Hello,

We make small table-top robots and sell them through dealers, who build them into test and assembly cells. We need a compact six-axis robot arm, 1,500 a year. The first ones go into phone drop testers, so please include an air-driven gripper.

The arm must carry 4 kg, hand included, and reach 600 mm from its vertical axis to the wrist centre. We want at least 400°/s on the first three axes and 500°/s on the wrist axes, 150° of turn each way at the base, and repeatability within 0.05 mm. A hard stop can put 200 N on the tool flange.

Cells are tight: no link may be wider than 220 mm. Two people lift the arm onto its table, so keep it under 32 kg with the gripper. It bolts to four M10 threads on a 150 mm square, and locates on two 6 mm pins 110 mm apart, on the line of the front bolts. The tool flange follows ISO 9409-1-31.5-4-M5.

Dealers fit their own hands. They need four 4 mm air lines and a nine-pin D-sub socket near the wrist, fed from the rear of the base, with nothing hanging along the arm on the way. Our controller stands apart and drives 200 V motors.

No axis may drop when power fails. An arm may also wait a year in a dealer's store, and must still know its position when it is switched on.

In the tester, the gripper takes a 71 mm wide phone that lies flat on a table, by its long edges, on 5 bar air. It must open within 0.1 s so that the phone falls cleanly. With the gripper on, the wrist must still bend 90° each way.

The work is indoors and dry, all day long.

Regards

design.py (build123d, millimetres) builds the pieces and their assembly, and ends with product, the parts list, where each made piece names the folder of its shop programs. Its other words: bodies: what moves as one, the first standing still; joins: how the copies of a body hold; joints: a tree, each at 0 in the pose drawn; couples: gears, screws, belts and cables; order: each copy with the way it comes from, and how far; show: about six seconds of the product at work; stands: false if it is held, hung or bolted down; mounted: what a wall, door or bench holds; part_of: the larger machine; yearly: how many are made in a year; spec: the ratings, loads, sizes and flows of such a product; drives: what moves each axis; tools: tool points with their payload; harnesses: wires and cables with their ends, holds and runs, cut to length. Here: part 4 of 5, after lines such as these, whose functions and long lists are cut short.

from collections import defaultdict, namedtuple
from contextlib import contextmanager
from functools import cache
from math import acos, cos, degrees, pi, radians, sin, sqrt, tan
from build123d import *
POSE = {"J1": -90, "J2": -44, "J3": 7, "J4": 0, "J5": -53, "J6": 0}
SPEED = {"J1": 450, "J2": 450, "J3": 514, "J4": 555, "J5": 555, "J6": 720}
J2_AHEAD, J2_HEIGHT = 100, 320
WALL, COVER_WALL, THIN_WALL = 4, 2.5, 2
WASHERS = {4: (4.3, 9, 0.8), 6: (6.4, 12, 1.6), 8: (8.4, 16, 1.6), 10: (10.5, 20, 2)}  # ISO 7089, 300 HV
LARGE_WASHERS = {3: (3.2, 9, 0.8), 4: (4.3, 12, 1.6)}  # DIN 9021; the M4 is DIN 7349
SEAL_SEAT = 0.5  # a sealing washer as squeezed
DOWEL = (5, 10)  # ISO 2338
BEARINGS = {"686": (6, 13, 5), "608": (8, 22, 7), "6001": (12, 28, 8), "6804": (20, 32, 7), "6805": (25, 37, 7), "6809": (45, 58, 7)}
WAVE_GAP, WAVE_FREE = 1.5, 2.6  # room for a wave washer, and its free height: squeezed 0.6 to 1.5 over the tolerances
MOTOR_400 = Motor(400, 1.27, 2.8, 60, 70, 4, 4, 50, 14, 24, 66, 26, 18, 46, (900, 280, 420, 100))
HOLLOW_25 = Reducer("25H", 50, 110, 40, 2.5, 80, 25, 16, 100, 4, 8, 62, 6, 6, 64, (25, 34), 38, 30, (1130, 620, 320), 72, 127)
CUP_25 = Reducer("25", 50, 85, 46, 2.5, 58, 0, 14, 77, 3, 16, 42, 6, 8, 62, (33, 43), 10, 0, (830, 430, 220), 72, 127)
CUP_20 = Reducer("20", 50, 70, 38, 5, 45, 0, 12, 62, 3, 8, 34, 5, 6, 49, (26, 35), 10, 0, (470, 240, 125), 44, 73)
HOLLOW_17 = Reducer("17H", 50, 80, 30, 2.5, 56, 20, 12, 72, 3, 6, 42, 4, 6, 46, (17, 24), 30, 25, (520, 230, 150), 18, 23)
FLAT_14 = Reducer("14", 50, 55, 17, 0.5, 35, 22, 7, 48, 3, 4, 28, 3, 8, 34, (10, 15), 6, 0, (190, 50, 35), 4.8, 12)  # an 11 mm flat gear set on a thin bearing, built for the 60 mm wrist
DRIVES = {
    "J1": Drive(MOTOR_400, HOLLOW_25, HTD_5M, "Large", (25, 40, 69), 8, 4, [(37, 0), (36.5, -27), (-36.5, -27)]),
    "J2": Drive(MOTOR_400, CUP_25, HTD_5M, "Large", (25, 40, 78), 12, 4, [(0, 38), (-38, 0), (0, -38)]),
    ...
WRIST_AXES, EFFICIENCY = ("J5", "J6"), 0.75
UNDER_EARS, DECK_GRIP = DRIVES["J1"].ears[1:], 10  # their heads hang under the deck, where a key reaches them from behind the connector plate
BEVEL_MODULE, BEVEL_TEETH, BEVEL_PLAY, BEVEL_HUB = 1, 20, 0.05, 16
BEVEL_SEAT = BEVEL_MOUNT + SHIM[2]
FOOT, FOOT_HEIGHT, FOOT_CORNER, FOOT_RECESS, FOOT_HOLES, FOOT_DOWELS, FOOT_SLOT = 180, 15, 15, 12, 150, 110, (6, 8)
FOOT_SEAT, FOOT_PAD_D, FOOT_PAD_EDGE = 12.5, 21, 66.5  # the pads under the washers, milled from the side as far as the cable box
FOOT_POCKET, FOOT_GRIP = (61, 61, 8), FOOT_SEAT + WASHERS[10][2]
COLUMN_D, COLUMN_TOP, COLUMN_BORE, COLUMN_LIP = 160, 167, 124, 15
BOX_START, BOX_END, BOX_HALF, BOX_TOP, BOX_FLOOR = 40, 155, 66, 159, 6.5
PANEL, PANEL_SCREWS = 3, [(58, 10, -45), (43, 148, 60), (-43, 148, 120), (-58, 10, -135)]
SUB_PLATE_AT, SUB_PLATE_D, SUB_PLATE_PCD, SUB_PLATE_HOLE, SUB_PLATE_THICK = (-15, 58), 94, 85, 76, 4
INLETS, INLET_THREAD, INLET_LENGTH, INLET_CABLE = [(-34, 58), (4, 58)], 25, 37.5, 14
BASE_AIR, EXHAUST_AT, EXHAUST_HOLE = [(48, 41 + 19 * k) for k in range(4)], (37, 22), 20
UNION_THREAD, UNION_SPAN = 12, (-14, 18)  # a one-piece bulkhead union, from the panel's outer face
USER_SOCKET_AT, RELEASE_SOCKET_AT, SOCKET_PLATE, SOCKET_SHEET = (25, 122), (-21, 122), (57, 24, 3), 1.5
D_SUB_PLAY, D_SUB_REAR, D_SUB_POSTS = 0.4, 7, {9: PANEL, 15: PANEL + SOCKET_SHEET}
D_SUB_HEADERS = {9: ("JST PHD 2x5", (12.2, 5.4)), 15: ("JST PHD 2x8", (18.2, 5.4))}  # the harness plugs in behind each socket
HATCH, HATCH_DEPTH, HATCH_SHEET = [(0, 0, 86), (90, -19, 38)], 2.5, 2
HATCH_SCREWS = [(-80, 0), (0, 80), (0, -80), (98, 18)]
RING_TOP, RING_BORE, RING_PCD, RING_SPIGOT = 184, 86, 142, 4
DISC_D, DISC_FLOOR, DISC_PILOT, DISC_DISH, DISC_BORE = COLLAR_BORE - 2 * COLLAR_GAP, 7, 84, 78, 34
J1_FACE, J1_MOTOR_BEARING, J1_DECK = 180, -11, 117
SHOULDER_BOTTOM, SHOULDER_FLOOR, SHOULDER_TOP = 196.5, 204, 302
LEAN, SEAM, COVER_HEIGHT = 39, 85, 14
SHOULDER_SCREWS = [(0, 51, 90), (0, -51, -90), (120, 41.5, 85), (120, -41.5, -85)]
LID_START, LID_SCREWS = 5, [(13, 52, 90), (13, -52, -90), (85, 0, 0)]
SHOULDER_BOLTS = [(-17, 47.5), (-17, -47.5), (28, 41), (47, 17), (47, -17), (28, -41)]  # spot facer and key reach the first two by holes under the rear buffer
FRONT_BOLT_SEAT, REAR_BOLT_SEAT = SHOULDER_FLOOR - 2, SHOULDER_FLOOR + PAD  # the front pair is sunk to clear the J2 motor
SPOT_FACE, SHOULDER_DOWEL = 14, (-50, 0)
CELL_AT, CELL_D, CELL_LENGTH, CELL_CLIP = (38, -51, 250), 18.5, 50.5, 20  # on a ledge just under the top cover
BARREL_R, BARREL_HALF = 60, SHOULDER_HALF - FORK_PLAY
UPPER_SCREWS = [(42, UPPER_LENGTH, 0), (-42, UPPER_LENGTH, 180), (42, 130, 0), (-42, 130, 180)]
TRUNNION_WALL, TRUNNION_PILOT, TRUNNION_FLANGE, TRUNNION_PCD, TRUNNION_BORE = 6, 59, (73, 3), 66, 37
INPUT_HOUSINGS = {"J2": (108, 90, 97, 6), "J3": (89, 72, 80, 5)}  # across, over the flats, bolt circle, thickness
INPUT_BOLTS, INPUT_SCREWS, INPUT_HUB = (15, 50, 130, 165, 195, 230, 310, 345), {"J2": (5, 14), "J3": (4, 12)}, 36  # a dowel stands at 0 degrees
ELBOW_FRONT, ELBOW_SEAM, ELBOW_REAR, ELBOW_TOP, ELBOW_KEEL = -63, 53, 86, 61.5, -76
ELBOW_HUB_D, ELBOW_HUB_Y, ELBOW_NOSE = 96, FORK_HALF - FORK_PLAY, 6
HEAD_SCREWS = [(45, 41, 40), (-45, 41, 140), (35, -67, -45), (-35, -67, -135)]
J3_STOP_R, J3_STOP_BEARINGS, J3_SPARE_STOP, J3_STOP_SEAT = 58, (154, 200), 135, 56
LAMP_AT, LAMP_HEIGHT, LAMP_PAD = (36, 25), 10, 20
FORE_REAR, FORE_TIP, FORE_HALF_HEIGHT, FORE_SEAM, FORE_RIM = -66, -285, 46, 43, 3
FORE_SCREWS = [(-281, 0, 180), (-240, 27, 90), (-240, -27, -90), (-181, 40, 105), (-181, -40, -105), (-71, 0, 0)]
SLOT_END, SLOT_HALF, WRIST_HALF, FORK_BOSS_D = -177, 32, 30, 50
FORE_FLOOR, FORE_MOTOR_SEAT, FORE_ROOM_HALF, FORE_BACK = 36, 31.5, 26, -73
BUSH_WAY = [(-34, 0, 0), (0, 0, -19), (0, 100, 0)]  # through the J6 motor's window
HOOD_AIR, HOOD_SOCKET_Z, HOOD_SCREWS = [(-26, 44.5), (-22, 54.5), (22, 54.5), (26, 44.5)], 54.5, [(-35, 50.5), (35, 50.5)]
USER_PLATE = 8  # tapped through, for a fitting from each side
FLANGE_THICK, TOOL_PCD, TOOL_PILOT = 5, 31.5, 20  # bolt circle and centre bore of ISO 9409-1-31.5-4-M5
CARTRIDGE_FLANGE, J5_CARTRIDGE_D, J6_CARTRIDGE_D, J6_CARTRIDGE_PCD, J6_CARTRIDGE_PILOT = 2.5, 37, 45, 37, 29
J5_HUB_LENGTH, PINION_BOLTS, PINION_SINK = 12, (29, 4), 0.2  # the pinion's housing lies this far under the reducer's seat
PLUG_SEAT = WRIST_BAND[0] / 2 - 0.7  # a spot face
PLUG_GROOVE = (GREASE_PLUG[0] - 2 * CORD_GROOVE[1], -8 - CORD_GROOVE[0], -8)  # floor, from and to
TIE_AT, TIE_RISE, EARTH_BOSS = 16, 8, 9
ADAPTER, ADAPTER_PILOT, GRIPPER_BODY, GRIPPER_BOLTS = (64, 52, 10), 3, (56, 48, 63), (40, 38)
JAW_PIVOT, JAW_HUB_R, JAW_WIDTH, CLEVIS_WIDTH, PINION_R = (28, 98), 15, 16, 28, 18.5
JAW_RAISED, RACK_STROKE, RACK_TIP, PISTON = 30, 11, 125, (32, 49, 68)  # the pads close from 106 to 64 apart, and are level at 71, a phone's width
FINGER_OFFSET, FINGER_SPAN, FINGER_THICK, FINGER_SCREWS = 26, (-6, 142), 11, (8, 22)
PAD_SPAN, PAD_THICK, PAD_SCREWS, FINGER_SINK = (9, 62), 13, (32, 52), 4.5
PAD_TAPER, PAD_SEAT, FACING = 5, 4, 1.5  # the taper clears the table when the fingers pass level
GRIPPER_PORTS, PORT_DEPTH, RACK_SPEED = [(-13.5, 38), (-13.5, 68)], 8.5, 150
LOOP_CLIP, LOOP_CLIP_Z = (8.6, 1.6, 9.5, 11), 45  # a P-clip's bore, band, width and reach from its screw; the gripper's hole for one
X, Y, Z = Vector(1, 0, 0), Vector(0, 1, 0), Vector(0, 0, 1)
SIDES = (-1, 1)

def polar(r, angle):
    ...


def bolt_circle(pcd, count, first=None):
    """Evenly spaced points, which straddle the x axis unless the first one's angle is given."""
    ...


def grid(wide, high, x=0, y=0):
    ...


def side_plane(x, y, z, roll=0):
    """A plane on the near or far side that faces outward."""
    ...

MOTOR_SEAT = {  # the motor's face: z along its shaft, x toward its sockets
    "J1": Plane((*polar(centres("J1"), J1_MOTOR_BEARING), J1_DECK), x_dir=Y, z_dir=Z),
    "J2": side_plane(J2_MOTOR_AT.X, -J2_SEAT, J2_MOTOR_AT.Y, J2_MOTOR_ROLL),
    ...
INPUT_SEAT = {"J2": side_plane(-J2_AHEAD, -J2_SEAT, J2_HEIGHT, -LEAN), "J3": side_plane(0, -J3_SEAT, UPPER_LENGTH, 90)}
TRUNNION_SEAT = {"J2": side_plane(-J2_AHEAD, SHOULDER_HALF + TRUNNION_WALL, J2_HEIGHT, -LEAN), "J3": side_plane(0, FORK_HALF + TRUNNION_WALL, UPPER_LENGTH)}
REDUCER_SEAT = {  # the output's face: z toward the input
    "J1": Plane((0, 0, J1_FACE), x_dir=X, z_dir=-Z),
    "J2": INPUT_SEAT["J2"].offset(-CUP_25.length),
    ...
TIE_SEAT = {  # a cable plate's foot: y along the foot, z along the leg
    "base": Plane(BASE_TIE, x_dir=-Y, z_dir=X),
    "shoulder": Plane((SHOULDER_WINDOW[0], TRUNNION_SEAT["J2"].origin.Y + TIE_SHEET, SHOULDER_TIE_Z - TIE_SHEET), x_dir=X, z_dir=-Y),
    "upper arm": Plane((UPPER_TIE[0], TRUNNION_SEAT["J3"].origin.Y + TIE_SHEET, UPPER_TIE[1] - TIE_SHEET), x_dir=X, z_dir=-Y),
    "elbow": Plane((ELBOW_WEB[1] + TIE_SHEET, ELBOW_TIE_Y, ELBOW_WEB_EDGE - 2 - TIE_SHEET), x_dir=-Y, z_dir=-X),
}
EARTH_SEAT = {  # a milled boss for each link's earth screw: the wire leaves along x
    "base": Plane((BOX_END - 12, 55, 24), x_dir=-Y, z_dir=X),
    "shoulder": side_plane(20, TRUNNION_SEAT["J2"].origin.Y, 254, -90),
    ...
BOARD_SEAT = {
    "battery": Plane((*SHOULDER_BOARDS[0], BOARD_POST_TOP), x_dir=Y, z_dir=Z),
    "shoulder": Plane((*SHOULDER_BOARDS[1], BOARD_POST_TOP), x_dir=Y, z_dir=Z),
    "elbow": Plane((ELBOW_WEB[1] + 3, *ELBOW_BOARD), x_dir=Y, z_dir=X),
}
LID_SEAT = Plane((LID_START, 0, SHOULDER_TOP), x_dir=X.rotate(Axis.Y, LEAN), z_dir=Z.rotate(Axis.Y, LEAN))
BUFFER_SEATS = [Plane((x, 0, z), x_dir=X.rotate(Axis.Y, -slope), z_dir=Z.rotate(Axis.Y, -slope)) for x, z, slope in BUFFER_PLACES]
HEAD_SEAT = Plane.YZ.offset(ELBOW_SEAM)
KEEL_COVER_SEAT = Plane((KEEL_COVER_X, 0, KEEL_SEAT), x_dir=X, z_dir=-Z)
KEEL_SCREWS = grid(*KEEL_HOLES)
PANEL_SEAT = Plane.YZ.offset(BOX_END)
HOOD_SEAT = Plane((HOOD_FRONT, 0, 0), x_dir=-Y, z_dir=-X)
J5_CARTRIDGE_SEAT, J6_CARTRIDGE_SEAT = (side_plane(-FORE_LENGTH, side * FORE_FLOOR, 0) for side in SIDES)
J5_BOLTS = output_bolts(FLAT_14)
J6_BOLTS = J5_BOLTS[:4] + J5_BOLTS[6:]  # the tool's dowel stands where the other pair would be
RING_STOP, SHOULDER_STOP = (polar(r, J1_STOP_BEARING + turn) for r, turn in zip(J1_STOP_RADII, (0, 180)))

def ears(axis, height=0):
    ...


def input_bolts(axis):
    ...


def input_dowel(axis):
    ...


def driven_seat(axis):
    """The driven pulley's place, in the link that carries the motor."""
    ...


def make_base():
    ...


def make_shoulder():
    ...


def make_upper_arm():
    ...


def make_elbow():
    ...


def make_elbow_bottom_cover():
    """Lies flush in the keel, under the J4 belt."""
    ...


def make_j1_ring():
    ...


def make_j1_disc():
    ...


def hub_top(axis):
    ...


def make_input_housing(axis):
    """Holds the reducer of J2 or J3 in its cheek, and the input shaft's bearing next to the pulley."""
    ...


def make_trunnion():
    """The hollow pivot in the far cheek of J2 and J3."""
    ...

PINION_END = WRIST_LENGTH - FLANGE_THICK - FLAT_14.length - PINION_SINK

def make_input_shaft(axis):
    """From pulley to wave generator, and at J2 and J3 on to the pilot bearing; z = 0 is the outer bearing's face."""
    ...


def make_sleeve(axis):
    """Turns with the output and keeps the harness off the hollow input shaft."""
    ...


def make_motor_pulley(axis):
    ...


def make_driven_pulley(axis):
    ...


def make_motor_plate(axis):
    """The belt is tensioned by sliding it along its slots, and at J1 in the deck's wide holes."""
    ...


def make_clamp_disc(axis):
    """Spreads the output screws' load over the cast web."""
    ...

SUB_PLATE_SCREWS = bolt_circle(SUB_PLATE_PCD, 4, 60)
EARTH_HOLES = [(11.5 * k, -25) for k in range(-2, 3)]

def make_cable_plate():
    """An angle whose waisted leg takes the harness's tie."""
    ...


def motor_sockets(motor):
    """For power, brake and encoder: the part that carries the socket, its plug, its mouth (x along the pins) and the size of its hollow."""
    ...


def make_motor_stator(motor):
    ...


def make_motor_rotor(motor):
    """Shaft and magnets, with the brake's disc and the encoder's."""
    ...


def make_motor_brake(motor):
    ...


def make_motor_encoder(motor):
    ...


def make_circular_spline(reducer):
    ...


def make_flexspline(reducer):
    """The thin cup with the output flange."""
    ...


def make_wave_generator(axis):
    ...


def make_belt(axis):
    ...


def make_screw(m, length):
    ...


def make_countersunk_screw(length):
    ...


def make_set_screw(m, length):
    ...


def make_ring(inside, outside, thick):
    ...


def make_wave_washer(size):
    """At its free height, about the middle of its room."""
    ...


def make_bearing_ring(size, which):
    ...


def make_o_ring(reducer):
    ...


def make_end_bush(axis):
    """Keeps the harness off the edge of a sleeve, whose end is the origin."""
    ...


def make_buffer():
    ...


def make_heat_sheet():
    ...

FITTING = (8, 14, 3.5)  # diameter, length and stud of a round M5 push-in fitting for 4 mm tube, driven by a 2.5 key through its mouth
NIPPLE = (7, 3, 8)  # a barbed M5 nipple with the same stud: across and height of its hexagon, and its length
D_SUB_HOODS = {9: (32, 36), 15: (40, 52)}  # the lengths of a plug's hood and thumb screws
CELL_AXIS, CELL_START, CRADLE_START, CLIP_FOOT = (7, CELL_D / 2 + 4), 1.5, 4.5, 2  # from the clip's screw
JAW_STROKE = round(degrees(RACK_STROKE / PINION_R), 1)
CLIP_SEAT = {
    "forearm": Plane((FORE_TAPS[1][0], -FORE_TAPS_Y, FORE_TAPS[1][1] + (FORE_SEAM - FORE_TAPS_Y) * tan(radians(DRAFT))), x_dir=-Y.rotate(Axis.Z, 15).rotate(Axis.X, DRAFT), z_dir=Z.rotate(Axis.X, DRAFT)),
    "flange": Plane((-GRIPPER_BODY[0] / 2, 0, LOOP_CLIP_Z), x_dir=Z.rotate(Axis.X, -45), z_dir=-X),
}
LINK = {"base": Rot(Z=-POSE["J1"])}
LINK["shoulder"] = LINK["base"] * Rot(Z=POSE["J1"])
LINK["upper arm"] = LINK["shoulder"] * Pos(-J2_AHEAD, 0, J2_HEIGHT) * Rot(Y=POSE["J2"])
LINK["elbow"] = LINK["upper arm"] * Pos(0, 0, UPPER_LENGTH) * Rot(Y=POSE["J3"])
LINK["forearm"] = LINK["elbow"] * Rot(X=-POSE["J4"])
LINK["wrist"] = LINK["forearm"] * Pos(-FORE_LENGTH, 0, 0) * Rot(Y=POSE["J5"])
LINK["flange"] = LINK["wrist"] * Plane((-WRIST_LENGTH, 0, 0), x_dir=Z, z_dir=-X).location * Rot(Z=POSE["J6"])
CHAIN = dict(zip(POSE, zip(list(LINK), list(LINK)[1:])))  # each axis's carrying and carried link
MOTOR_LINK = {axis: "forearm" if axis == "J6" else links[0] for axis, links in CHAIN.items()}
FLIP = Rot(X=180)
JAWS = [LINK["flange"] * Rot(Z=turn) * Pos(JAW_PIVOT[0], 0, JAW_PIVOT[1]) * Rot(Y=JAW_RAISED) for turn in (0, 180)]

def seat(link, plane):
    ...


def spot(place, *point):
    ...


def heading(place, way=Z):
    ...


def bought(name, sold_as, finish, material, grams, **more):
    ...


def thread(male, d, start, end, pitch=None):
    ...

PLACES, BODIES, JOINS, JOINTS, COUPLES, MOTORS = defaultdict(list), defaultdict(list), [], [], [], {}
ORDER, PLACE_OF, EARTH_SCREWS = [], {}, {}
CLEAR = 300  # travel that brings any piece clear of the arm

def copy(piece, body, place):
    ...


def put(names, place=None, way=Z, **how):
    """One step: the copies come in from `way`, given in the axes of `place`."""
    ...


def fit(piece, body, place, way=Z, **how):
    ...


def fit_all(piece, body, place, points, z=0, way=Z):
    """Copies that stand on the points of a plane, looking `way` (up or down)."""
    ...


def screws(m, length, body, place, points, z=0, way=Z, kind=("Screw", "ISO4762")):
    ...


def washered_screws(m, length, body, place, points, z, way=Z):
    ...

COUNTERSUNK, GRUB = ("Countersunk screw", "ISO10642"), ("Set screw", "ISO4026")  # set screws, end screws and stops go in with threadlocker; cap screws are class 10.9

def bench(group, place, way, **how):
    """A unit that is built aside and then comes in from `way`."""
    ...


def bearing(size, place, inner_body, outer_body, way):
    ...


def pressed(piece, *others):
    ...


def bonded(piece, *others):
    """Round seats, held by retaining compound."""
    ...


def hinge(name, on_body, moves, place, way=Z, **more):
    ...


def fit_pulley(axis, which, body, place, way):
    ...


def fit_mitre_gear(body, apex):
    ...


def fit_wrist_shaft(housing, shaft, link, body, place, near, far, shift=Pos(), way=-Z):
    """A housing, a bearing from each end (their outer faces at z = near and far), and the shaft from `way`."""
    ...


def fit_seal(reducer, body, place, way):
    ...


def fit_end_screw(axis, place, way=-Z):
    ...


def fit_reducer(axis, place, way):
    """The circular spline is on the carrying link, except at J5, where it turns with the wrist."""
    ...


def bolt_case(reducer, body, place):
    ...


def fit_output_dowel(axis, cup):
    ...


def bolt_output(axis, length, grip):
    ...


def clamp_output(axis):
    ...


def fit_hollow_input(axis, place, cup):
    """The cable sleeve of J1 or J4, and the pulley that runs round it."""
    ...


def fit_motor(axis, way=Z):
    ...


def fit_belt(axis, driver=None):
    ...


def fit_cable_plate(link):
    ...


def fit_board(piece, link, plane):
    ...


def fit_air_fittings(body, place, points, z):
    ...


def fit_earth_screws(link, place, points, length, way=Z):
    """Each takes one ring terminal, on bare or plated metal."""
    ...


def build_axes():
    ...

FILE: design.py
def build_j1():
    base, shoulder, place = LINK["base"], LINK["shoulder"], seat("base", REDUCER_SEAT["J1"])
    fit("Base", "base", base)
    for x, y in grid(FOOT_HOLES, FOOT_HOLES):
        fit("Washer M10", "base", base * Pos(x, y, FOOT_SEAT), path=[heading(base, Z * 3), heading(base, Y * y)])
    fit_all("Foot bolt", "base", base, grid(FOOT_HOLES, FOOT_HOLES), FOOT_GRIP)
    fit_cable_plate("base")
    fit_motor("J1", -Y)
    with bench("J1 reducer unit", base, Z):
        fit("J1 ring", "base", base * Pos(0, 0, COLUMN_TOP))
        fit_seal(HOLLOW_25, "base", place, Z)
        cup = fit_reducer("J1", place, Z)
        bolt_case(HOLLOW_25, "base", place)
        fit_hollow_input("J1", place, cup)
    screws(6, 20, "base", base, bolt_circle(RING_PCD, 8), RING_TOP - 6.5)
    washered_screws(8, 12, "base", base, [RING_STOP], RING_TOP)
    fit_belt("J1")
    deck = seat("base", MOTOR_SEAT["J1"])
    for piece, drop in (("Large washer M4", DECK_GRIP), ("Screw M4x16", DECK_GRIP + LARGE_WASHERS[4][2])):  # through the rear opening
        put([copy(piece, "base", deck * Pos(x, y, -drop) * FLIP) for x, y in UNDER_EARS], path=[heading(base, Z * -20), heading(base, X * CLEAR)])
    fit_output_dowel("J1", cup)
    with bench("J1 disc with its dowel", shoulder, Z):
        disc = fit("J1 disc", "shoulder", shoulder * Pos(0, 0, J1_FACE))
        pressed(disc, *fit_all("Dowel", "shoulder", shoulder, [SHOULDER_DOWEL], SHOULDER_BOTTOM - DOWEL[1] / 2))
    bolt_output("J1", 16, DISC_FLOOR)
    with bench("shoulder with its stop", shoulder, Z):
        fit("Shoulder", "shoulder", shoulder)
        washered_screws(8, 20, "shoulder", shoulder, [SHOULDER_STOP], SHOULDER_BOTTOM, -Z)
    washered_screws(6, 20, "shoulder", shoulder, SHOULDER_BOLTS[2:], REAR_BOLT_SEAT)
    washered_screws(6, 16, "shoulder", shoulder, SHOULDER_BOLTS[:2], FRONT_BOLT_SEAT)
    for buffer_seat in BUFFER_SEATS:
        JOINS.append([fit("Buffer", "shoulder", seat("shoulder", buffer_seat)), "Shoulder-1", "glue"])


def build_fork_joint(axis, half_width):
    """J2 and J3: once the link is in the fork, the reducer goes in through the near cheek, the trunnion through the far one."""
    (link, carried), reducer, body = CHAIN[axis], DRIVES[axis].reducer, f"{axis} input"
    place, output = seat(link, INPUT_SEAT[axis]), seat(link, REDUCER_SEAT[axis])
    hub = place * Pos(0, 0, hub_top(axis))
    pressed(f"{link.capitalize()}-1", *fit_all("Dowel", link, place, input_dowel(axis), -DOWEL[1] / 2))
    with bench(f"{axis} reducer unit", place, Z):
        housing = fit(f"{axis} input housing", link, place)
        with bench(f"{axis} input shaft with its bearing", place, Z):
            shaft = fit("Input shaft" if axis == "J2" else "J3 input shaft", body, hub)
            inner, outer = bearing("6001", hub * Pos(0, 0, -BEARINGS["6001"][2]), body, link, Z)
        pressed(shaft, inner)
        bonded(housing, outer)
        fit_pulley(axis, 1, body, seat(link, driven_seat(axis)), -Z)
        fit_seal(reducer, link, output, -Z)
        cup = fit_reducer(axis, output, -Z)
        bolt_case(reducer, link, output)
        fit_output_dowel(axis, cup)
    screws(*INPUT_SCREWS[axis], link, place, input_bolts(axis), INPUT_HOUSINGS[axis][3])
    clamp_output(axis)
    support = seat(carried, side_plane(0, half_width, 0)) * Pos(0, 0, -BEARINGS["6809"][2])
    fit("Wave washer 6809", carried, support * Pos(0, 0, -WAVE_GAP))
    with bench(f"{axis} trunnion unit", support, Z):
        trunnion = fit("Trunnion", link, seat(link, TRUNNION_SEAT[axis]))
        pressed(trunnion, bearing("6809", support, link, carried, -Z)[0])
    screws(3, 8, link, seat(link, TRUNNION_SEAT[axis]), bolt_circle(TRUNNION_PCD, 4), TRUNNION_FLANGE[1])
    fit_motor(axis)
    fit_belt(axis)
    fit_cable_plate(link)


def build_j2():
    fit("Upper arm", "upper arm", LINK["upper arm"])
    build_fork_joint("J2", BARREL_HALF)


def build_j3():
    keel = seat("elbow", KEEL_COVER_SEAT)
    with bench("elbow with its bottom cover", LINK["upper arm"], Z):
        fit("Elbow", "elbow", LINK["elbow"])
        fit("Elbow bottom cover", "elbow", keel)  # in service it comes off with J3 raised
        screws(3, 8, "elbow", keel, KEEL_SCREWS, COVER_WALL, kind=COUNTERSUNK)
    build_fork_joint("J3", ELBOW_HUB_Y)


def build_j4():
    place, arm = seat("elbow", REDUCER_SEAT["J4"]), LINK["forearm"]
    screws(8, 10, "elbow", seat("elbow", side_plane(0, -J3_STOP_SEAT, 0)), [polar(J3_STOP_R, bearing) for bearing in J3_STOP_BEARINGS])
    fit_seal(HOLLOW_17, "elbow", place, -Z)
    with bench("J4 reducer unit", place, -Z):
        cup = fit_reducer("J4", place, Z)
        fit_hollow_input("J4", place, cup)
        fit_output_dowel("J4", cup)
    bolt_case(HOLLOW_17, "elbow", place)
    fit_motor("J4", -Z)
    fit_belt("J4")
    fit_cable_plate("elbow")
    casting = fit("Forearm", "forearm", arm, -X)
    clamp_output("J4")
    pressed(casting, fit("Forearm plug", "forearm", arm * Pos(SLOT_END, 0, 0) * Rot(Y=-90)))


def build_wrist():
    wrist = LINK["wrist"]
    j5, j6, neck = seat("wrist", REDUCER_SEAT["J5"]), seat("wrist", REDUCER_SEAT["J6"]), seat("wrist", Plane((0, 0, 0), x_dir=Z, z_dir=-X))
    with bench("wrist unit", LINK["forearm"], -X):
        housing = fit("Wrist housing", "wrist", wrist)
        pressed(housing, bearing("6805", seat("wrist", side_plane(0, WRIST_HALF - 1 - BEARINGS["6805"][2], 0)), "forearm", "wrist", Z)[1])
        with bench("pinion unit", neck, Z):
            fit_wrist_shaft("Pinion housing", "Pinion shaft", "wrist", "J6 input", neck, BEVEL_SEAT, PINION_END, way=Z)
            pinion = fit_mitre_gear("J6 input", neck)
        screws(3, 8, "wrist", neck, bolt_circle(*PINION_BOLTS), PINION_END, kind=COUNTERSUNK)
        for axis, place in (("J6", j6), ("J5", j5)):
            fit_seal(FLAT_14, "wrist", place, -Z)
            fit_reducer(axis, place, -Z)
            bolt_case(FLAT_14, "wrist", place)
        fit_end_screw("J6", j6)
        with bench("tool flange with its dowel", LINK["flange"], Z):
            pressed(fit("Tool flange", "flange", LINK["flange"]), fit("Dowel", "flange", LINK["flange"] * Pos(-TOOL_PCD / 2, 0, -4)))
        screws(3, 8, "flange", LINK["flange"], J6_BOLTS, -3.2)
        port = wrist * Pos(PLUG_SEAT, 0, 0) * Rot(Y=90)
        with bench("grease plug with its ring", port, Z):
            plug = fit("Grease plug", "wrist", port)
            pressed(fit("Plug O-ring", "wrist", port * Pos(0, 0, sum(PLUG_GROOVE[1:]) / 2), -Z), plug, housing)  # the squeezed ring holds the plug
    near, far, apex = seat("forearm", J5_CARTRIDGE_SEAT), seat("forearm", J6_CARTRIDGE_SEAT), Pos(0, 0, -FORE_FLOOR)
    with bench("J5 input unit", near, Z):
        fit_wrist_shaft("J5 input housing", "J5 input shaft", "forearm", "J5 input", near, -J5_HUB_LENGTH, 0)
    screws(3, 12, "forearm", near, J5_BOLTS, kind=COUNTERSUNK)
    with bench("J5 pulley with its set screws", near, Z):
        fit_pulley("J5", 1, "J5 input", seat("forearm", driven_seat("J5")), -Z)
    fit_end_screw("J5", j5, Z)  # through the far cheek
    in_mesh = POSE["J5"] + 180 / BEVEL_TEETH
    with bench("J6 input unit", far, Z):
        fit_wrist_shaft("J6 input housing", "Bevel shaft", "forearm", "J6 bevel", far, BEVEL_SEAT - FORE_FLOOR, 0, apex * Rot(Z=in_mesh))
        gear = fit_mitre_gear("J6 bevel", far * apex * Rot(Z=in_mesh))
        fit_pulley("J6", 1, "J6 bevel", seat("forearm", driven_seat("J6")) * Rot(Z=-in_mesh), -Z)
        fit("Wave washer 6805", "forearm", far * apex * Pos(0, 0, WRIST_HALF - 1), -Z)
    screws(3, 6, "forearm", far, bolt_circle(J6_CARTRIDGE_PCD, 4), kind=COUNTERSUNK)
    hinge("J6 bevel", "wrist", "J6 bevel", far * Pos(0, 0, -10))  # its bearings are in the forearm, and its motor turns with J5 too
    COUPLES.append({"follows": "J6 bevel", "drive": "J6 input", "ratio": -1, "between": [gear, pinion]})


def build_electrics():
    """Boards, battery, earth screws and lamp; then, once the harness is laid, the wrist's motors and the two socket panels."""
    fit_board("Battery board", "shoulder", BOARD_SEAT["battery"])
    for link in ("shoulder", "elbow"):
        fit_board("Gyro board", link, BOARD_SEAT[link])
    ledge = LINK["shoulder"] * Pos(CELL_AT)
    clip = fit("Battery clip", "shoulder", ledge)
    screws(3, 6, "shoulder", ledge, [(0, 0)], CLIP_FOOT, kind=COUNTERSUNK)
    for link, plane in EARTH_SEAT.items():
        EARTH_SCREWS[link] = fit_earth_screws(link, seat(link, plane), [(0, 0)], 8)
    lamp = LINK["elbow"] * Pos(*LAMP_AT, ELBOW_TOP - 2)
    put([copy(piece, "elbow", lamp) for piece in ("Lamp holder", "Lamp lens")], lamp)
    pressed("Forearm-1", fit("Cable bush", "forearm", LINK["forearm"] * Pos(FORE_BACK, 0, 0) * Rot(Y=-90), path=[heading(LINK["forearm"], move) for move in BUSH_WAY]))  # slit, and closed round the laid harness
    JOINS.append([fit("Battery", "shoulder", ledge), clip, "clamp"])
    for axis, driver in (("J5", None), ("J6", "J6 bevel")):
        fit_motor(axis)
        fit_belt(axis, driver)
    user = seat("forearm", HOOD_SEAT)
    with bench("user panel", user, Z, path=[heading(user, move) for move in ((0, 0, 3.5), (0, 3.3, 6), Y * CLEAR)]):  # down the ramp
        fit("User plate", "forearm", user)
        fit_all("D-sub 9 socket", "forearm", user, [(0, HOOD_SOCKET_Z)], USER_PLATE)
        fit_air_fittings("forearm", user, HOOD_AIR, USER_PLATE)
        fit_all("Sealing washer", "forearm", user, HOOD_AIR, 0, -Z)
        fit_all("Air nipple", "forearm", user, HOOD_AIR, -SEAL_SEAT, -Z)
    screws(3, 16, "forearm", user, HOOD_SCREWS, USER_PLATE)
    panel = seat("base", PANEL_SEAT)
    sub = panel * Pos(*SUB_PLATE_AT, PANEL)
    with bench("connector panel", panel, Z):
        fit("Connector plate", "base", panel)
        fit("Sub-plate", "base", sub)
        screws(3, 8, "base", sub, SUB_PLATE_SCREWS, SUB_PLATE_THICK)
        for at in INLETS:
            fit("Cable inlet", "base", panel * Pos(*at, PANEL + SUB_PLATE_THICK) * Rot(Z=30))
            fit("Inlet nut", "base", panel * Pos(*at, PANEL) * Rot(Z=30) * FLIP)
        EARTH_SCREWS["panel"] = fit_earth_screws("base", sub, EARTH_HOLES[:2] + EARTH_HOLES[3:], 5, -Z)
        fit_all("Air union", "base", panel, BASE_AIR, PANEL)
        fit_all("Union nut", "base", panel, BASE_AIR, 0, -Z)
        fit_all("D-sub 9 socket", "base", panel, [USER_SOCKET_AT], PANEL)
        fit_all("Socket plate", "base", panel, [RELEASE_SOCKET_AT], PANEL)
        fit_all("D-sub 15 socket", "base", panel, [RELEASE_SOCKET_AT], PANEL + SOCKET_SHEET)
        pressed("Connector plate-1", *fit_all("Exhaust cap", "base", panel, [EXHAUST_AT], PANEL))
    screws(4, 10, "base", panel, PANEL_SCREWS, PANEL)
    fit_all("Shorting plug", "base", panel, [RELEASE_SOCKET_AT], PANEL + SOCKET_SHEET + 6)


def fit_cover(piece, link, place, points, m):
    fit(piece, link, place)
    screws(m, 8, link, place, points, m - 1)

def build_covers():
    base = LINK["base"]
    fit("Bottom cover", "base", base * Pos(0, 0, HATCH_DEPTH - HATCH_SHEET), -Z)
    screws(3, 6, "base", base, HATCH_SCREWS, HATCH_DEPTH - HATCH_SHEET, -Z, COUNTERSUNK)
    pressed("Base-1", *fit_all("Blanking plug", "base", base, [tuple(ears("J1")[0])], BOX_TOP + 1))
    fit_cover("Shoulder top cover", "shoulder", seat("shoulder", LID_SEAT), LID_SCREWS, 4)
    fit_cover("Head cover", "elbow", seat("elbow", HEAD_SEAT), HEAD_SCREWS, 4)
    for side, name in zip(SIDES, ("Near", "Far")):
        fit_cover("Shoulder cover", "shoulder", seat("shoulder", side_plane(-J2_AHEAD, side * SEAM, J2_HEIGHT, -LEAN)), SHOULDER_SCREWS, 4)
        fit_cover("Upper arm cover", "upper arm", seat("upper arm", side_plane(0, side * SEAM, 0, 90 + 90 * side)), UPPER_SCREWS, 4)
        fit_cover(f"{name} forearm cover", "forearm", seat("forearm", side_plane(0, side * FORE_SEAM, 0)), [(x, -side * z) for x, z, _ in FORE_SCREWS], 3)


def build_hand():
    tool, sold_as = LINK["flange"], "angular air gripper: 32 mm cylinder, rack and pinions, position switch"
    ports = [thread(False, 5, (x, -GRIPPER_BODY[1] / 2, z), (x, PORT_DEPTH - GRIPPER_BODY[1] / 2, z)) for x, z in GRIPPER_PORTS]
    side_hole = thread(False, 4, CLIP_SEAT["flange"].origin, CLIP_SEAT["flange"].offset(-PORT_DEPTH).origin)
    bought("Gripper body", sold_as, "aluminium", "aluminium", 440, threads=[*ports, side_hole])
    bought("Gripper rack", sold_as, "steel", "steel", 110)
    bought("Gripper jaw", sold_as, "blackened steel", "steel", 150, threads=[thread(False, 4, (x, 0, FINGER_OFFSET), (x, 0, FINGER_OFFSET - 10)) for x in FINGER_SCREWS[:2]])
    fit("Hand adapter", "flange", tool)
    screws(5, 8, "flange", tool, bolt_circle(TOOL_PCD, 4), ADAPTER[2] - 6.5)
    body, rack = copy("Gripper body", "flange", tool), copy("Gripper rack", "rack", tool)
    jaws = {name: copy("Gripper jaw", name, place) for name, place in zip(("left jaw", "right jaw"), JAWS)}
    put([body, rack, *jaws.values()], tool)
    screws(4, 70, "flange", tool, grid(*GRIPPER_BOLTS), ADAPTER[2] + GRIPPER_BODY[2])
    fit_air_fittings("flange", tool * Rot(X=90), GRIPPER_PORTS, GRIPPER_BODY[1] / 2)
    for link, plane in CLIP_SEAT.items():
        fit("Loop clip", link, seat(link, plane))
        washered_screws(4, 8, link, seat(link, plane), [(0, 0)], 2 * LOOP_CLIP[1])
    JOINTS.append({"name": "grip", "type": "slide", "on": "flange", "moves": "rack", "at": spot(tool, 0, 0, PISTON[2]), "axis": heading(tool, -Z), "range": [0, RACK_STROKE]})
    for name, jaw in jaws.items():
        bar, pad = (PLACE_OF[jaw] * Pos(0, 0, FINGER_OFFSET + z) for z in (0, FINGER_THICK))
        for piece, place, bolts, grip in (("Finger bar", bar, FINGER_SCREWS, FINGER_THICK - FINGER_SINK), ("Finger pad", pad, PAD_SCREWS, PAD_SEAT)):
            fitted = fit(piece, name, place)
            screws(4, 12, name, place, [(x, 0) for x in bolts], grip)
        JOINS.append([fit("Pad facing", name, pad * Pos(PAD_SPAN[0], 0)), fitted, "glue"])
        hinge(name, "flange", name, PLACE_OF[jaw], -Y, range=[0, JAW_STROKE])
        COUPLES.append({"follows": name, "drive": "grip", "ratio": round(degrees(1 / PINION_R), 3), "between": [jaw, rack], "unit": True})
    fit_all("Hand plug", "forearm", seat("forearm", HOOD_SEAT), [(0, HOOD_SOCKET_Z)], USER_PLATE + 6)


build_axes()
build_j1()
build_j2()
build_j3()
build_j4()
build_wrist()
build_electrics()
build_covers()
build_hand()


# ================================================================ wiring
# The controller stands in its own cabinet on 200 to 240 V. It holds the six servo amplifiers, the brake and lamp outputs,
# and the two-channel stop and guard-door circuit, whose contactors cut the amplifiers' power and drop the brakes.
# Its two cables come in by the glands, and meet the arm's harness behind the panel in four plug pairs, no two alike.
#   rail                source                        load                            way
#   200 V, 3-phase      amplifiers 1 and 2, 8.4 A     J1, J2 motors, 2.8 A (8.4 peak) phases 1-6 (600 V, 9 A), AWG20
#   200 V, 3-phase      amplifier 3, 4.2 A            J3 motor, 1.4 A (4.2 peak)      phases 7-9, AWG24
#   200 V, 3-phase      amplifiers 4 to 6, 1.8 A      J4-J6 motors, 0.6 A (1.8 peak)  phases 10-18, AWG26
#   24 V, 2 A           brake outputs 1 to 6          six brakes, 0.3 A each          brakes 1-12, by way of the brake release socket
#   24 V, 0.1 A         lamp output                   motor-on lamp, 20 mA            brakes 13-14
#   5 V, 1.5 A          encoder and sensor ports      six encoders, two gyro boards   encoders 1-30, gyros 1-10: one RS-485 cable each, its screen on the fifth pin
#   3.6 V, 40 mA        battery board                 six encoders, 0.06 mA each      AWG28 pairs
#   earth               controller                    five castings, six motor frames a screw on the sub-plate; from another, AWG18 to a splice and a screw in each casting
#   screens             both controller cables        sub-plate                       all round in the EMC glands, and a drain to a screw each
#   24 V, 1 A; 5.9 bar  the user's inputs and valves  gripper switch and cylinder     D-sub 9 to D-sub 9, four 4 mm tubes
INLINE = {  # the other harness, the plug, and where the pair lies
    "phases": ("Power cable", "Mini-Fit 2x9", "base", (127, -18, 92)),
    "brakes": ("Power cable", "Micro-Fit 2x8", "base", (127, -18, 24)),
    "encoders": ("Signal cable", "DF11 2x15", "base", (125, 18, 70)),
    "gyros": ("Signal cable", "DF11 2x5", "base", (140, 20, 80)),
    "lamp": ("Lamp", "PicoBlade 2", "elbow", (59, 20, 33)),  # passes the lamp's M8 hole
}
EARTH_WIRE, LAMP_WIRES = "AWG18 green-yellow PTFE flex", [("LAMP", "orange"), ("0V", "blue")]
SERVICE_LOOPS = [  # length and way of each air tube behind the connector plate, which stands 80 off with everything plugged in
    (225, (105, 47, 42), (82, 46, 64), (103, 45, 88), (126, 44, 62), (110, 43, 35)),
    (225, (100, 49, 60), (80, 49, 80), (102, 49, 100), (126, 49, 72), (114, 46, 38)),
    (220, (105, 53, 86), (72, 53, 88), (58, 53, 72), (74, 53, 57), (108, 54, 62), (122, 52, 47), (108, 46, 33)),
    (225, (110, 56, 100), (76, 57, 99), (60, 57, 83), (76, 57, 68), (110, 57, 67), (126, 55, 49), (110, 48, 32)),
]


def at(link, *point):
    return spot(LINK[link], *point)


def led(link, *points):
    return [at(link, *point) for point in points]


def end(part, by, point=(0, 0, 0), out=Z, row=X, **more):
    place = PLACE_OF[part]
    return {"on": part, "by": by, "at": spot(place, *point), "out": heading(place, out), "row": heading(place, row), **more}


def inline_plug(name, out, harness, **more):
    _, plug, link, point = INLINE[name]
    return {"by": plug, "body": link, "at": at(link, *point), "out": heading(LINK[link], out), "row": heading(LINK[link]), "mates": f"{harness}.{name}", **more}


def breakout(link, point, way):
    return {"body": link, "at": at(link, *point), "along": heading(LINK[link], Vector(way).normalized())}


def arm_ends():
    """The harness is drawn up from the base with its contacts crimped; the housings beyond the J1 sleeve go on afterwards."""
    ends = {name: inline_plug(name, Y, cable, fitted_in_place=link != "base") for name, (cable, _, link, _) in INLINE.items()}
    for name, part, pins in (("hand", "D-sub 9 socket-1", 9), ("user", "D-sub 9 socket-2", 9), ("release", "D-sub 15 socket-1", 15)):
        ends[name] = end(part, D_SUB_HEADERS[pins][0], (0, 0, -D_SUB_REAR), -Z, fitted_in_place=name == "hand")
    for k in range(1, 5):
        ends[f"air in {k}"] = end(f"Air union-{k}", "fitting", (0, 0, UNION_SPAN[0]), -Z)
        ends[f"air out {k}"] = end(f"Air nipple-{k}", "fitting", (0, 0, NIPPLE[2]))
    ends["panel earth"] = end(EARTH_SCREWS["panel"][3], "ring M4", out=Vector(0.6, -0.8), row=Z)
    for link, point, way in (("base", (130, 22, 17), X), ("shoulder", (17, 74, 224), Z), ("upper arm", (-16, 72, 108), Y + Z), ("elbow", (58, 44, 22), Z), ("forearm", (-80, -37, 2), Z)):
        ends[f"{link} earth"] = end(EARTH_SCREWS[link][0], "ring M4", out=X, row=Z)
        ends[f"{link} splice"] = {"by": "splice", **breakout(link, point, way)}
    for axis, drive in DRIVES.items():
        for use, (part, plug, mouth, _) in motor_sockets(drive.motor).items():
            ends[f"{axis} {use}"] = end(MOTORS[axis][part], plug, tuple(mouth.origin), mouth.z_dir, mouth.x_dir, keyed="the lead's length and marker sleeve", fitted_in_place=axis != "J1")
    for axis in WRIST_AXES:
        ends[f"{axis} encoder"]["after"] = f"{axis} belt-1"
    for name, board, ref in (("backup 1", "Battery board-1", "J3"), ("backup 2", "Battery board-1", "J4"), ("gyro 1", "Gyro board-1", "J1"), ("gyro 2", "Gyro board-2", "J1")):
        ends[name] = {"board": board, "ref": ref, "fitted_in_place": True}
    return ends


def arm_holds():
    holds = {f"{link} tie": {"tie": f"Cable plate-{k}", "at": spot(seat(link, plane), 0, -TIE_RISE, TIE_AT), "along": heading(seat(link, plane))} for k, (link, plane) in enumerate(TIE_SEAT.items(), 1)}
    holds["bush"] = {"by": "Cable bush-1", **breakout("forearm", (FORE_BACK + 2, 0, 0), X)}
    holds["panel"] = breakout("base", (113, 40, 35), (1, -0.15, 0.25))
    holds["shoulder branch"] = breakout("shoulder", (-1, 24.5, 213), (0, 1, 0.15))
    holds["shoulder top"] = breakout("shoulder", (50, 48, 246), (0.3, -0.2, 1))
    holds["upper arm branch"] = breakout("upper arm", (10, 22, 38), (0.3, -0.1, 1))
    return holds


def guarded(*via, cover="grey spiral"):
    """A run through a joint, greased and guarded against chafing."""
    return {"via": list(via), "cover": cover}


def arm_runs():
    coil = [(*polar(r, angle), z) for r, angle, z in ((62, 43, 30), (52, 85, 26), (50, 133, 24), (48, 180, 24), (42, 225, 28), (25, 262, 42), (7, 275, 64))]
    elbow_coil = [(52, 37, 9), (62, 45, -6), (64, 38, -26), (68, 14, -35), (70, -14, -34), (73, -34, -18), (75, -34, 6), (73, -16, 19), (62, 2, 14), (44, 4, 4)]  # winds and unwinds about J4
    return [
        ["phases", 110, *led("base", (129, 14, 94), (130, 36, 84), (130, 38, 56)), "panel"],
        ["brakes", 70, *led("base", (129, 12, 27), (130, 28, 38)), "panel"],
        ["encoders", 60, *led("base", (127, 37, 63), (131, 40, 49)), "panel"],
        ["gyros", 80, *led("base", (139, 36, 76), (132, 39, 52)), "panel"],
        ["user", 150, *led("base", (133, 20, 128), (126, 28, 140), (127, 38, 126), (132, 39, 90), (130, 38, 54)), "panel"],
        ["release", 175, *led("base", (134, -20, 128), (128, -4, 132), (134, 24, 104), (132, 38, 82), (130, 38, 54)), "panel"],
        ["panel earth", 150, *led("base", (147, 24, 56), (145, 27, 96), (140, 34, 104), (135, 39, 92), (131, 38, 52)), "panel"],
        ["panel", 48, *led("base", (121, 33, 31), (116, 25, 21)), "base splice", 34, *led("base", (143, 25, 20)), "base earth"],
        ["panel", 25.5, "base tie"],
        *([f"air in {k}", length, *led("base", *points), "base tie"] for k, (length, *points) in enumerate(SERVICE_LOOPS, 1)),
        ["panel", 50, *led("base", (101, 38, 43), (92, 36, 57)), "J1 stator"],
        ["panel", 42, *led("base", (99, 32, 39), (90, 25, 42)), "J1 brake"],
        ["panel", 100, *led("base", (128, 38, 37), (132, 42, 22), (112, 42, 13), (92, 32, 14)), "J1 encoder"],
        guarded("base tie", 435, *led("base", *coil, (0, 0, 95), (0, 0, 125), (0, 0, 150), (0, 0, 178)), *led("shoulder", (0, 5, 198)), "shoulder branch", cover="grey braid"),
        ["shoulder branch", 28, "shoulder tie"],
        ["shoulder branch", 85, *led("shoulder", (10, 41, 216), (30, 49, 221), (44, 49, 232)), "shoulder top"],
        ["shoulder top", 105, *led("shoulder", (54, 36, 268), (52, 4, 277), (40, -12, 275)), "J2 stator"],
        ["shoulder top", 85, *led("shoulder", (54, 38, 266), (50, 16, 277), (36, 6, 272)), "J2 brake"],
        ["shoulder top", 65, *led("shoulder", (53, 42, 264), (46, 34, 275), (34, 31, 271)), "J2 encoder"],
        ["shoulder top", 104, *led("shoulder", (44, 49, 266), (36, 38, 284), (42, 20, 282), (52, 17, 260)), "gyro 1"],
        ["shoulder top", 84, *led("shoulder", (54, 34, 262), (54, 12, 254), (53, -6, 249)), "backup 1"],
        ["shoulder top", 88, *led("shoulder", (52, 34, 262), (40, 12, 254), (37, -6, 249)), "backup 2"],
        ["shoulder tie", 38, *led("shoulder", (8, 69, 213)), "shoulder splice", 22, "shoulder earth"],
        guarded("shoulder tie", 260, *led("shoulder", (-5, 74, 218), (-25, 86, 240), (-78, 86, 297), (-97, 74, 317)), *led("upper arm", (0, 52, 0), (3, 29, 14)), "upper arm branch"),
        ["upper arm branch", 80, *led("upper arm", (17, 25, 66), (22, 40, 85)), "upper arm tie"],
        ["upper arm branch", 90, *led("upper arm", (8, 34, 58), (5, 53, 74), (7, 53, 88)), "J3 stator"],
        ["upper arm branch", 100, *led("upper arm", (5, 34, 58), (0, 54, 76), (2, 52, 93)), "J3 brake"],
        ["upper arm branch", 108, *led("upper arm", (4, 32, 58), (-7, 53, 74), (-5, 54, 96)), "J3 encoder"],
        ["upper arm branch", 100, *led("upper arm", (2, 32, 60), (-15, 56, 88)), "upper arm splice", 32, "upper arm earth"],
        guarded("upper arm tie", 264, *led("upper arm", (21, 79, 96), (18, 88, 120), (4, 89, 205), (1, 86, 228), (0, 78, 242)), *led("elbow", (0, 60, 3), (10, 39, 8)), "elbow tie"),
        guarded("elbow tie", 376, *led("elbow", *elbow_coil, *((x, 0, 0) for x in (20, -5, -30, -55))), "bush", cover="grey braid"),
        ["elbow tie", 104, *led("elbow", (52, 30, 4), (53, 27, -10), (24, 22, -12), (18, 8, -10)), "J4 stator"],
        ["elbow tie", 92, *led("elbow", (52, 30, 4), (53, 27, -10), (40, 22, -12), (34, 8, -10)), "J4 brake"],
        ["elbow tie", 76, *led("elbow", (53, 30, 7), (60, 21, -6), (59, 8, -10)), "J4 encoder"],
        ["elbow tie", 58, *led("elbow", (54, 35, 15), (60, 38, 27)), "lamp"],
        ["elbow tie", 90, *led("elbow", (58, 30, 15), (73, 10, 22), (72, -10, 25)), "gyro 2"],
        ["elbow tie", 36, *led("elbow", (52, 40, 11)), "elbow splice", 36, *led("elbow", (57, 37, 36)), "elbow earth"],
        ["bush", 90, *led("forearm", (-90, 0, 12), (-110, -1, 30)), "J5 stator"],
        ["bush", 90, *led("forearm", (-90, 5, 12), (-110, 14, 30)), "J5 brake"],
        ["bush", 100, *led("forearm", (-85, 8, 10), (-90, 26, 22), (-108, 38, 23)), "J5 encoder"],
        ["bush", 80, *led("forearm", (-88, 0, 12), (-100, 4, 30)), "J6 stator"],
        ["bush", 75, *led("forearm", (-88, -5, 12), (-101, -14, 26)), "J6 brake"],
        ["bush", 95, *led("forearm", (-85, -5, 10), (-88, -22, 27), (-100, -36, 25)), "J6 encoder"],
        ["bush", 92, *led("forearm", (-88, 0, 14), (-80, 0, 42)), "hand"],
        ["bush", 60, *led("forearm", (-84, -8, 6), (-82, -29, 13)), "forearm splice", 25, "forearm earth"],
        *(["bush", length, *led("forearm", (-89, -0.1 * y, 5), (-93, -0.25 * y, 0.4 * z), (-84, -0.4 * y, 0.62 * z), (-76, -0.7 * y, 0.8 * z)), f"air out {k}"] for k, ((y, z), length) in enumerate(zip(HOOD_AIR, (86, 96, 96, 83)), 1)),
    ]


def data_cable(plug, n, pair, to):
    """The nth cable from a plug: supply, data pair and screen."""
    cores = zip(("+5V", "GND", *pair, "SCREEN"), ("red", "black", "blue", "white", "grey"), (0.12, 0.12, 0.03, 0.03, 0))
    return {"kind": "2x2x0.08 screened robot cable", "d": 2.6, "from": plug, "to": to, "cores": [[net, str(5 * n + k), str(k), colour, amps] for k, (net, colour, amps) in enumerate(cores, 1)]}


def air_tube(start, to):
    return {"kind": "black PU hose 4x2.5", "d": 4, "from": start, "to": to}


def arm_harness():
    wires = [["0V", "brakes.15", "release.8", "AWG26 blue PTFE", 0.3]]
    wires += [[net, f"brakes.{12 + k}", f"lamp.{k}", f"AWG28 {colour} PTFE flex", 0.02] for k, (net, colour) in enumerate(LAMP_WIRES, 1)]
    wires += [[f"USER {k}", f"user.{k}", f"hand.{k}", "AWG26 grey PTFE flex", 1] for k in range(1, 10)]
    for before, link in zip(["panel earth", *(f"{link} splice" for link in EARTH_SEAT)], EARTH_SEAT):
        wires += [["PE", f"{other}.1", f"{link} splice.1", EARTH_WIRE] for other in (before, f"{link} earth")]
    cables = [data_cable("gyros", k - 1, (f"G{k} A>A", f"G{k} B>B"), f"gyro {k}") for k in (1, 2)] + [air_tube(f"air in {k}", f"air out {k}") for k in range(1, 5)]
    for n, (axis, drive) in enumerate(DRIVES.items()):
        gauge, backup = {400: "AWG20", 150: "AWG24", 50: "AWG26"}[drive.motor.watts], f"backup {n // 3 + 1}"
        for k, (phase, colour) in enumerate(zip("UVW", ("red", "white", "black")), 1):
            wires.append([f"{axis} {phase}", f"phases.{3 * n + k}", f"{axis} stator.{k}", f"{gauge} {colour} PTFE flex 600 V", drive.motor.amps])
        wires += [
            ["PE", f"{MOTOR_LINK[axis]} splice.1", f"{axis} stator.4", "AWG20 green-yellow PTFE"],
            [f"{axis} BRAKE", f"brakes.{2 * n + 1}", f"release.{n + 1}", "AWG26 yellow PTFE", 0.3],
            [f"{axis} BRAKE", f"release.{n + 9}", f"{axis} brake.1", "AWG28 yellow PTFE flex", 0.3],
            ["0V", f"brakes.{2 * n + 2}", f"{axis} brake.2", "AWG28 blue PTFE flex", 0.3],
            ["VBAT", f"{backup}.{2 * (n % 3) + 1}", f"{axis} encoder.6", "AWG28 brown PTFE flex", 0.001],
            ["GND", f"{backup}.{2 * (n % 3) + 2}", f"{axis} encoder.7", "AWG28 black PTFE flex", 0.001],
        ]
        cables.append(data_cable("encoders", n, (f"{axis} SD+", f"{axis} SD-"), f"{axis} encoder"))
    return {"name": "Arm", "after": "Lamp holder-1", "ends": arm_ends(), "holds": arm_holds(), "runs": arm_runs(), "wires": wires, "cables": cables}


def controller_cable(name, gland, kind, gauges, leads, rings):
    """The end of one of the controller's cables: through its gland to its plugs, pin for pin as the arm's harness has them.

    Odd and even cores are twisted together, and the screens' drains come last. The gland grips the outer braid, whose drain has a ring of its own.
    """
    pins = [(net, *start.split("."), amps) for net, start, _, _, *amps in ARM["wires"]]
    pins += [(net.split(">")[0], cable["from"], pin, [amps]) for cable in ARM["cables"] for net, pin, _, _, amps in cable.get("cores", [])]
    pins = sorted((pin for pin in [*pins, ("PE", "earth", "1", []), ("SCREEN", "screen", "1", [])] if pin[1] in leads), key=lambda pin: pin[0] == "SCREEN")
    place = PLACE_OF[gland]
    ends = {plug: inline_plug(plug, -Y, "Arm", fitted_in_place=True) for plug in leads if plug in INLINE}
    ends |= {lead: end(EARTH_SCREWS["panel"][screw], "ring M4", out=Vector(out), row=Z) for lead, (screw, out) in rings.items()}
    ends["controller"] = {"by": "open", "at": spot(place, 0, 0, INLET_LENGTH + 16), "out": heading(place, -Z)}
    ends["strip"] = {"by": "strip", "at": spot(place, 0, 0, -4), "along": heading(place)}
    holds = {"gland": {"by": gland, "at": spot(place, 0, 0, INLET_LENGTH - 14), "along": heading(place)}}
    runs = [["controller", 30, "gland", INLET_LENGTH - 10, "strip"], *(["strip", length, *led("base", *points), plug] for plug, (length, *points) in leads.items())]
    colours = {plug: "green-yellow" if plug == "earth" else "black" for plug in leads}
    cores = [[net, str(k), str(k), f"{colours[plug]} {gauges[plug]} mm2", *amps] for k, (net, plug, _, amps) in enumerate(pins, 1)]
    wires = [[net, f"strip.{k}", f"{plug}.{pin}", f"{gauges[plug]} mm2 {colours[plug]} PTFE", *amps] for k, (net, plug, pin, amps) in enumerate(pins, 1)]
    cable = {"kind": kind, "d": INLET_CABLE, "from": "controller", "to": "strip", "cores": cores}
    return {"name": name, "after": "Exhaust cap-1", "ends": ends, "holds": holds, "runs": runs, "wires": wires, "cables": [cable]}


def controller_cables():
    power = {"phases": (85, (138, -38, 60), (131, -52, 74), (127, -46, 91)), "brakes": (85, (138, -38, 56), (131, -51, 42), (127, -44, 25)), "earth": (70, (140, -38, 58), (140, -53, 52), (152, -51, 48)), "screen": (52, (140, -30, 58), (142, -18, 58), (151, -15, 54))}
    signal = {"encoders": (42, (138, 1, 60), (127, 4, 65)), "gyros": (45, (142, 4, 63), (139, 8, 77)), "screen": (85, (140, 0, 54), (139, -22, 38), (147, -30, 25))}
    return [
        controller_cable("Power cable", "Cable inlet-1", "34x0.5 screened servo cable 600 V, brake pairs under their own foil", {"phases": 0.5, "brakes": 0.25, "earth": 1.5, "screen": 0.5}, power, {"earth": (0, (-0.6, -0.8)), "screen": (1, (0.6, -0.8))}),
        controller_cable("Signal cable", "Cable inlet-2", "16x2x0.14 screened cable of twisted pairs", {"encoders": 0.14, "gyros": 0.14, "screen": 0.5}, signal, {"screen": (2, (-0.96, 0.28))}),
    ]


def hand_harness():
    """The cell's black loop from the forearm round the gripper, clipped at both ends.

    It follows all of J6 with J5 within 100 degrees either way. That is the cell's limit for this hand, whose fingers meet the elbow at 111.
    """
    mouth, (bore, band, _, reach) = (0, 0, FITTING[1]), LOOP_CLIP
    ends = {f"air {k}": end(f"Air fitting M5-{k}", "fitting", mouth) for k in range(3, 7)}
    ends["plug"] = end("D-sub 9 socket-1", "D-sub 9", (0, 0, 6 + D_SUB_HOODS[9][0]), drawn="Hand plug-1")
    ends["switch"] = end("Gripper body-1", "lead", (-11, -GRIPPER_BODY[1] / 2, 52), -Y, Z, pitch=1.2)
    holds = {name: {"by": clip, "at": spot(PLACE_OF[clip], reach, 0, bore / 2 + band), "along": heading(PLACE_OF[clip], Y)} for name, clip in (("top", "Loop clip-1"), ("foot", "Loop clip-2"))}
    loop = [(-496, -68, 392), (-528, -80, 306), (-535, -92, 233), (-522, -102, 190), (-495, -108, 163), (-455, -104, 148), (-412, -84, 152), (-382, -45, 182), (-387, 0, 223), (-409, 24, 250), (-433, 22, 255)]
    runs = [["plug", 80, *led("forearm", (-155, -14, 59), (-149, -36, 59)), "top"], ["air 3", 59, "top"], ["air 4", 57, "top"], {"via": ["top", 660, *loop, "foot"], "cover": "sleeve"}]
    runs += [["foot", length, *led("flange", (-35, -32, z), (-24, -50, z)), to] for to, length, z in (("switch", 98, 64), ("air 5", 112, 56), ("air 6", 98, 72))]
    switch = {"kind": "2x0.14 robot cable", "d": 2.8, "from": "plug", "to": "switch", "cores": [["USER 1", "1", "1", "brown", 0.02], ["USER 2", "2", "2", "blue", 0.02]]}
    return {"name": "Hand", "ends": ends, "holds": holds, "runs": runs, "cables": [switch, air_tube("air 3", "air 5"), air_tube("air 4", "air 6")]}


def battery_harness():
    ends = {"cell": end("Battery-1", "lead", (CELL_AXIS[0], CELL_START + CELL_LENGTH, CELL_AXIS[1]), Y, pitch=2), "board": {"board": "Battery board-1", "ref": "J1"}}
    run = ["cell", 90, *led("shoulder", (52, 10, 262), (61, 0, 258), (60, -26, 253)), "board"]
    return {"name": "Battery", "after": "Lamp holder-1", "ends": ends, "runs": [run], "wires": [["CELL1", "cell.1", "board.1", "AWG26 red", 0.001], ["GND", "cell.2", "board.2", "AWG26 black", 0.001]]}


def lamp_harness():
    ends = {"holder": end("Lamp holder-1", "lead", (0, 0, -7), -Z, pitch=1.5), "lamp": inline_plug("lamp", -Y, "Arm")}
    run = ["holder", 98, *led("elbow", (35, 20, 32), (39, 14, 18), (52, 12, 16), (59, 5, 24)), "lamp"]
    return {"name": "Lamp", "after": "Lamp holder-1", "ends": ends, "runs": [run], "wires": [[net, f"lamp.{k}", f"holder.{k}", f"AWG28 {colour}", 0.02] for k, (net, colour) in enumerate(LAMP_WIRES, 1)]}


ARM = arm_harness()
HARNESSES = [ARM, *controller_cables(), battery_harness(), lamp_harness(), hand_harness()]

SHOW = [
    {"move": {"J2": -9, "J3": -3, "J5": 12}, "seconds": 0.8},
    {"move": {"grip": RACK_STROKE}, "seconds": 0.5},
    {"move": {"J1": 80, "J2": 25, "J3": 15, "J5": -40}, "seconds": 1.5},
    {"move": {"J4": 70, "J5": 10, "J6": -120}, "seconds": 1.2},
    {"move": {"grip": 0}, "seconds": round(RACK_STROKE / RACK_SPEED, 3)},
    {"move": {"grip": 0}, "seconds": 0.3},
    {"move": dict.fromkeys(POSE, 0), "seconds": 1.6},
]


def rating(axis):
    """The motor's torque through its gearing, rated and three times that, as far as the reducer bears it."""
    drive = DRIVES[axis]
    geared = drive.motor.torque * drive.reducer.ratio * drive.teeth[1] / drive.teeth[0] * EFFICIENCY
    torques = {"rated": round(min(geared, drive.reducer.mean), 1), "peak": round(min(3 * geared, drive.reducer.peak), 1)}
    coupled = {"with": "J5"} if axis == "J6" else {}
    return {"joint": axis, "by": [MOTORS[axis]["stator"], MOTORS[axis]["rotor"]], **torques, "speed": SPEED[axis], "brake": True, **coupled}


def bulkheads(k):
    """The ways of one air line through the connector plate and the user plate."""
    mouths = [
        (spot(PLACE_OF[f"Air union-{k}"], 0, 0, UNION_SPAN[1] - 1), spot(PLACE_OF[f"Air union-{k}"], 0, 0, -1)),
        (spot(PLACE_OF[f"Air nipple-{k}"], 0, 0, NIPPLE[1]), spot(PLACE_OF[f"Air fitting M5-{k}"], 0, 0, 1)),
    ]
    return [{"of": "air", "bar": 5.9, "in": inlet, "out": outlet, "bore": 2} for inlet, outlet in mouths]


def placed(piece, shape):
    return [place * shape for place in PLACES[piece]]


if __name__ == "__main__":
    assembly = Compound(children=[
        *placed("Base", make_base()),  # Base
        *placed("Washer M10", make_ring(*WASHERS[10])),  # Washer M10
        *placed("Foot bolt", make_screw(10, FOOT_GRIP)),  # Foot bolt
        *placed("Cable plate", make_cable_plate()),  # Cable plate
        *placed("Screw M3x6", make_screw(3, 6)),  # Screw M3x6
        *placed("Motor 400 W stator", make_motor_stator(MOTOR_400)),  # Motor 400 W stator
        *placed("Motor 400 W rotor", make_motor_rotor(MOTOR_400)),  # Motor 400 W rotor
        *placed("Motor 400 W brake", make_motor_brake(MOTOR_400)),  # Motor 400 W brake
        *placed("Motor 400 W encoder", make_motor_encoder(MOTOR_400)),  # Motor 400 W encoder
        *placed("J1 motor plate", make_motor_plate("J1")),  # J1 motor plate
        *placed("Screw M4x10", make_screw(4, 10)),  # Screw M4x10
        *placed("Large motor pulley", make_motor_pulley("J1")),  # Large motor pulley
        *placed("Set screw M5x8", make_set_screw(5, 8)),  # Set screw M5x8
        *placed("Heat sheet", make_heat_sheet()),  # Heat sheet
        *placed("Washer M4", make_ring(*WASHERS[4])),  # Washer M4
        *placed("J1 ring", make_j1_ring()),  # J1 ring
        *placed("O-ring 25H", make_o_ring(HOLLOW_25)),  # O-ring 25H
        *placed("Circular spline 25H", make_circular_spline(HOLLOW_25)),  # Circular spline 25H
        *placed("Flexspline 25H", make_flexspline(HOLLOW_25)),  # Flexspline 25H
        *placed("Wave generator 25H", make_wave_generator("J1")),  # Wave generator 25H
        *placed("Screw M4x40", make_screw(4, 40)),  # Screw M4x40
        *placed("J1 sleeve", make_sleeve("J1")),  # J1 sleeve
        *placed("J1 end bush", make_end_bush("J1")),  # J1 end bush
        *placed("J1 pulley", make_driven_pulley("J1")),  # J1 pulley
        *placed("Bearing 6805 inner ring", make_bearing_ring("6805", "inner")),  # Bearing 6805 inner ring
        *placed("Bearing 6805 outer ring", make_bearing_ring("6805", "outer")),  # Bearing 6805 outer ring
        *placed("Screw M6x20", make_screw(6, 20)),  # Screw M6x20
        *placed("Washer M8", make_ring(*WASHERS[8])),  # Washer M8
        *placed("Screw M8x12", make_screw(8, 12)),  # Screw M8x12
        *placed("J1 belt", make_belt("J1")),  # J1 belt
        *placed("Large washer M4", make_ring(*LARGE_WASHERS[4])),  # Large washer M4
        *placed("Screw M4x16", make_screw(4, 16)),  # Screw M4x16
        *placed("J1 disc", make_j1_disc()),  # J1 disc
        *placed("Screw M6x16", make_screw(6, 16)),  # Screw M6x16
        *placed("Shoulder", make_shoulder()),  # Shoulder
        *placed("Screw M8x20", make_screw(8, 20)),  # Screw M8x20
        *placed("Washer M6", make_ring(*WASHERS[6])),  # Washer M6
        *placed("Buffer", make_buffer()),  # Buffer
        *placed("Upper arm", make_upper_arm()),  # Upper arm
        *placed("Dowel", make_ring(0, *DOWEL)),  # Dowel
        *placed("J2 input housing", make_input_housing("J2")),  # J2 input housing
        *placed("Input shaft", make_input_shaft("J2")),  # Input shaft
        *placed("Bearing 6001 inner ring", make_bearing_ring("6001", "inner")),  # Bearing 6001 inner ring
        *placed("Bearing 6001 outer ring", make_bearing_ring("6001", "outer")),  # Bearing 6001 outer ring
        *placed("J2 pulley", make_driven_pulley("J2")),  # J2 pulley
        *placed("O-ring 25", make_o_ring(CUP_25)),  # O-ring 25
        *placed("Circular spline 25", make_circular_spline(CUP_25)),  # Circular spline 25
        *placed("Flexspline 25", make_flexspline(CUP_25)),  # Flexspline 25
        *placed("Wave generator 25", make_wave_generator("J2")),  # Wave generator 25
        *placed("Bearing 608 inner ring", make_bearing_ring("608", "inner")),  # Bearing 608 inner ring
        *placed("Bearing 608 outer ring", make_bearing_ring("608", "outer")),  # Bearing 608 outer ring
        *placed("Screw M4x8", make_screw(4, 8)),  # Screw M4x8
        *placed("Screw M3x35", make_screw(3, 35)),  # Screw M3x35
        *placed("Screw M5x14", make_screw(5, 14)),  # Screw M5x14
        *placed("J2 clamp disc", make_clamp_disc("J2")),  # J2 clamp disc
        *placed("Wave washer 6809", make_wave_washer("6809")),  # Wave washer 6809
        *placed("Trunnion", make_trunnion()),  # Trunnion
        *placed("Bearing 6809 inner ring", make_bearing_ring("6809", "inner")),  # Bearing 6809 inner ring
        *placed("Bearing 6809 outer ring", make_bearing_ring("6809", "outer")),  # Bearing 6809 outer ring
        *placed("Screw M3x8", make_screw(3, 8)),  # Screw M3x8
        *placed("J2 motor plate", make_motor_plate("J2")),  # J2 motor plate
        *placed("J2 belt", make_belt("J2")),  # J2 belt
        *placed("Elbow", make_elbow()),  # Elbow
        *placed("Elbow bottom cover", make_elbow_bottom_cover()),  # Elbow bottom cover
        *placed("Countersunk screw M3x8", make_countersunk_screw(8)),  # Countersunk screw M3x8
        *placed("J3 input housing", make_input_housing("J3")),  # J3 input housing
        *placed("J3 input shaft", make_input_shaft("J3")),  # J3 input shaft
        *placed("J3 pulley", make_driven_pulley("J3")),  # J3 pulley
        *placed("O-ring 20", make_o_ring(CUP_20)),  # O-ring 20
        *placed("Circular spline 20", make_circular_spline(CUP_20)),  # Circular spline 20
        *placed("Flexspline 20", make_flexspline(CUP_20)),  # Flexspline 20
        *placed("Wave generator 20", make_wave_generator("J3")),  # Wave generator 20
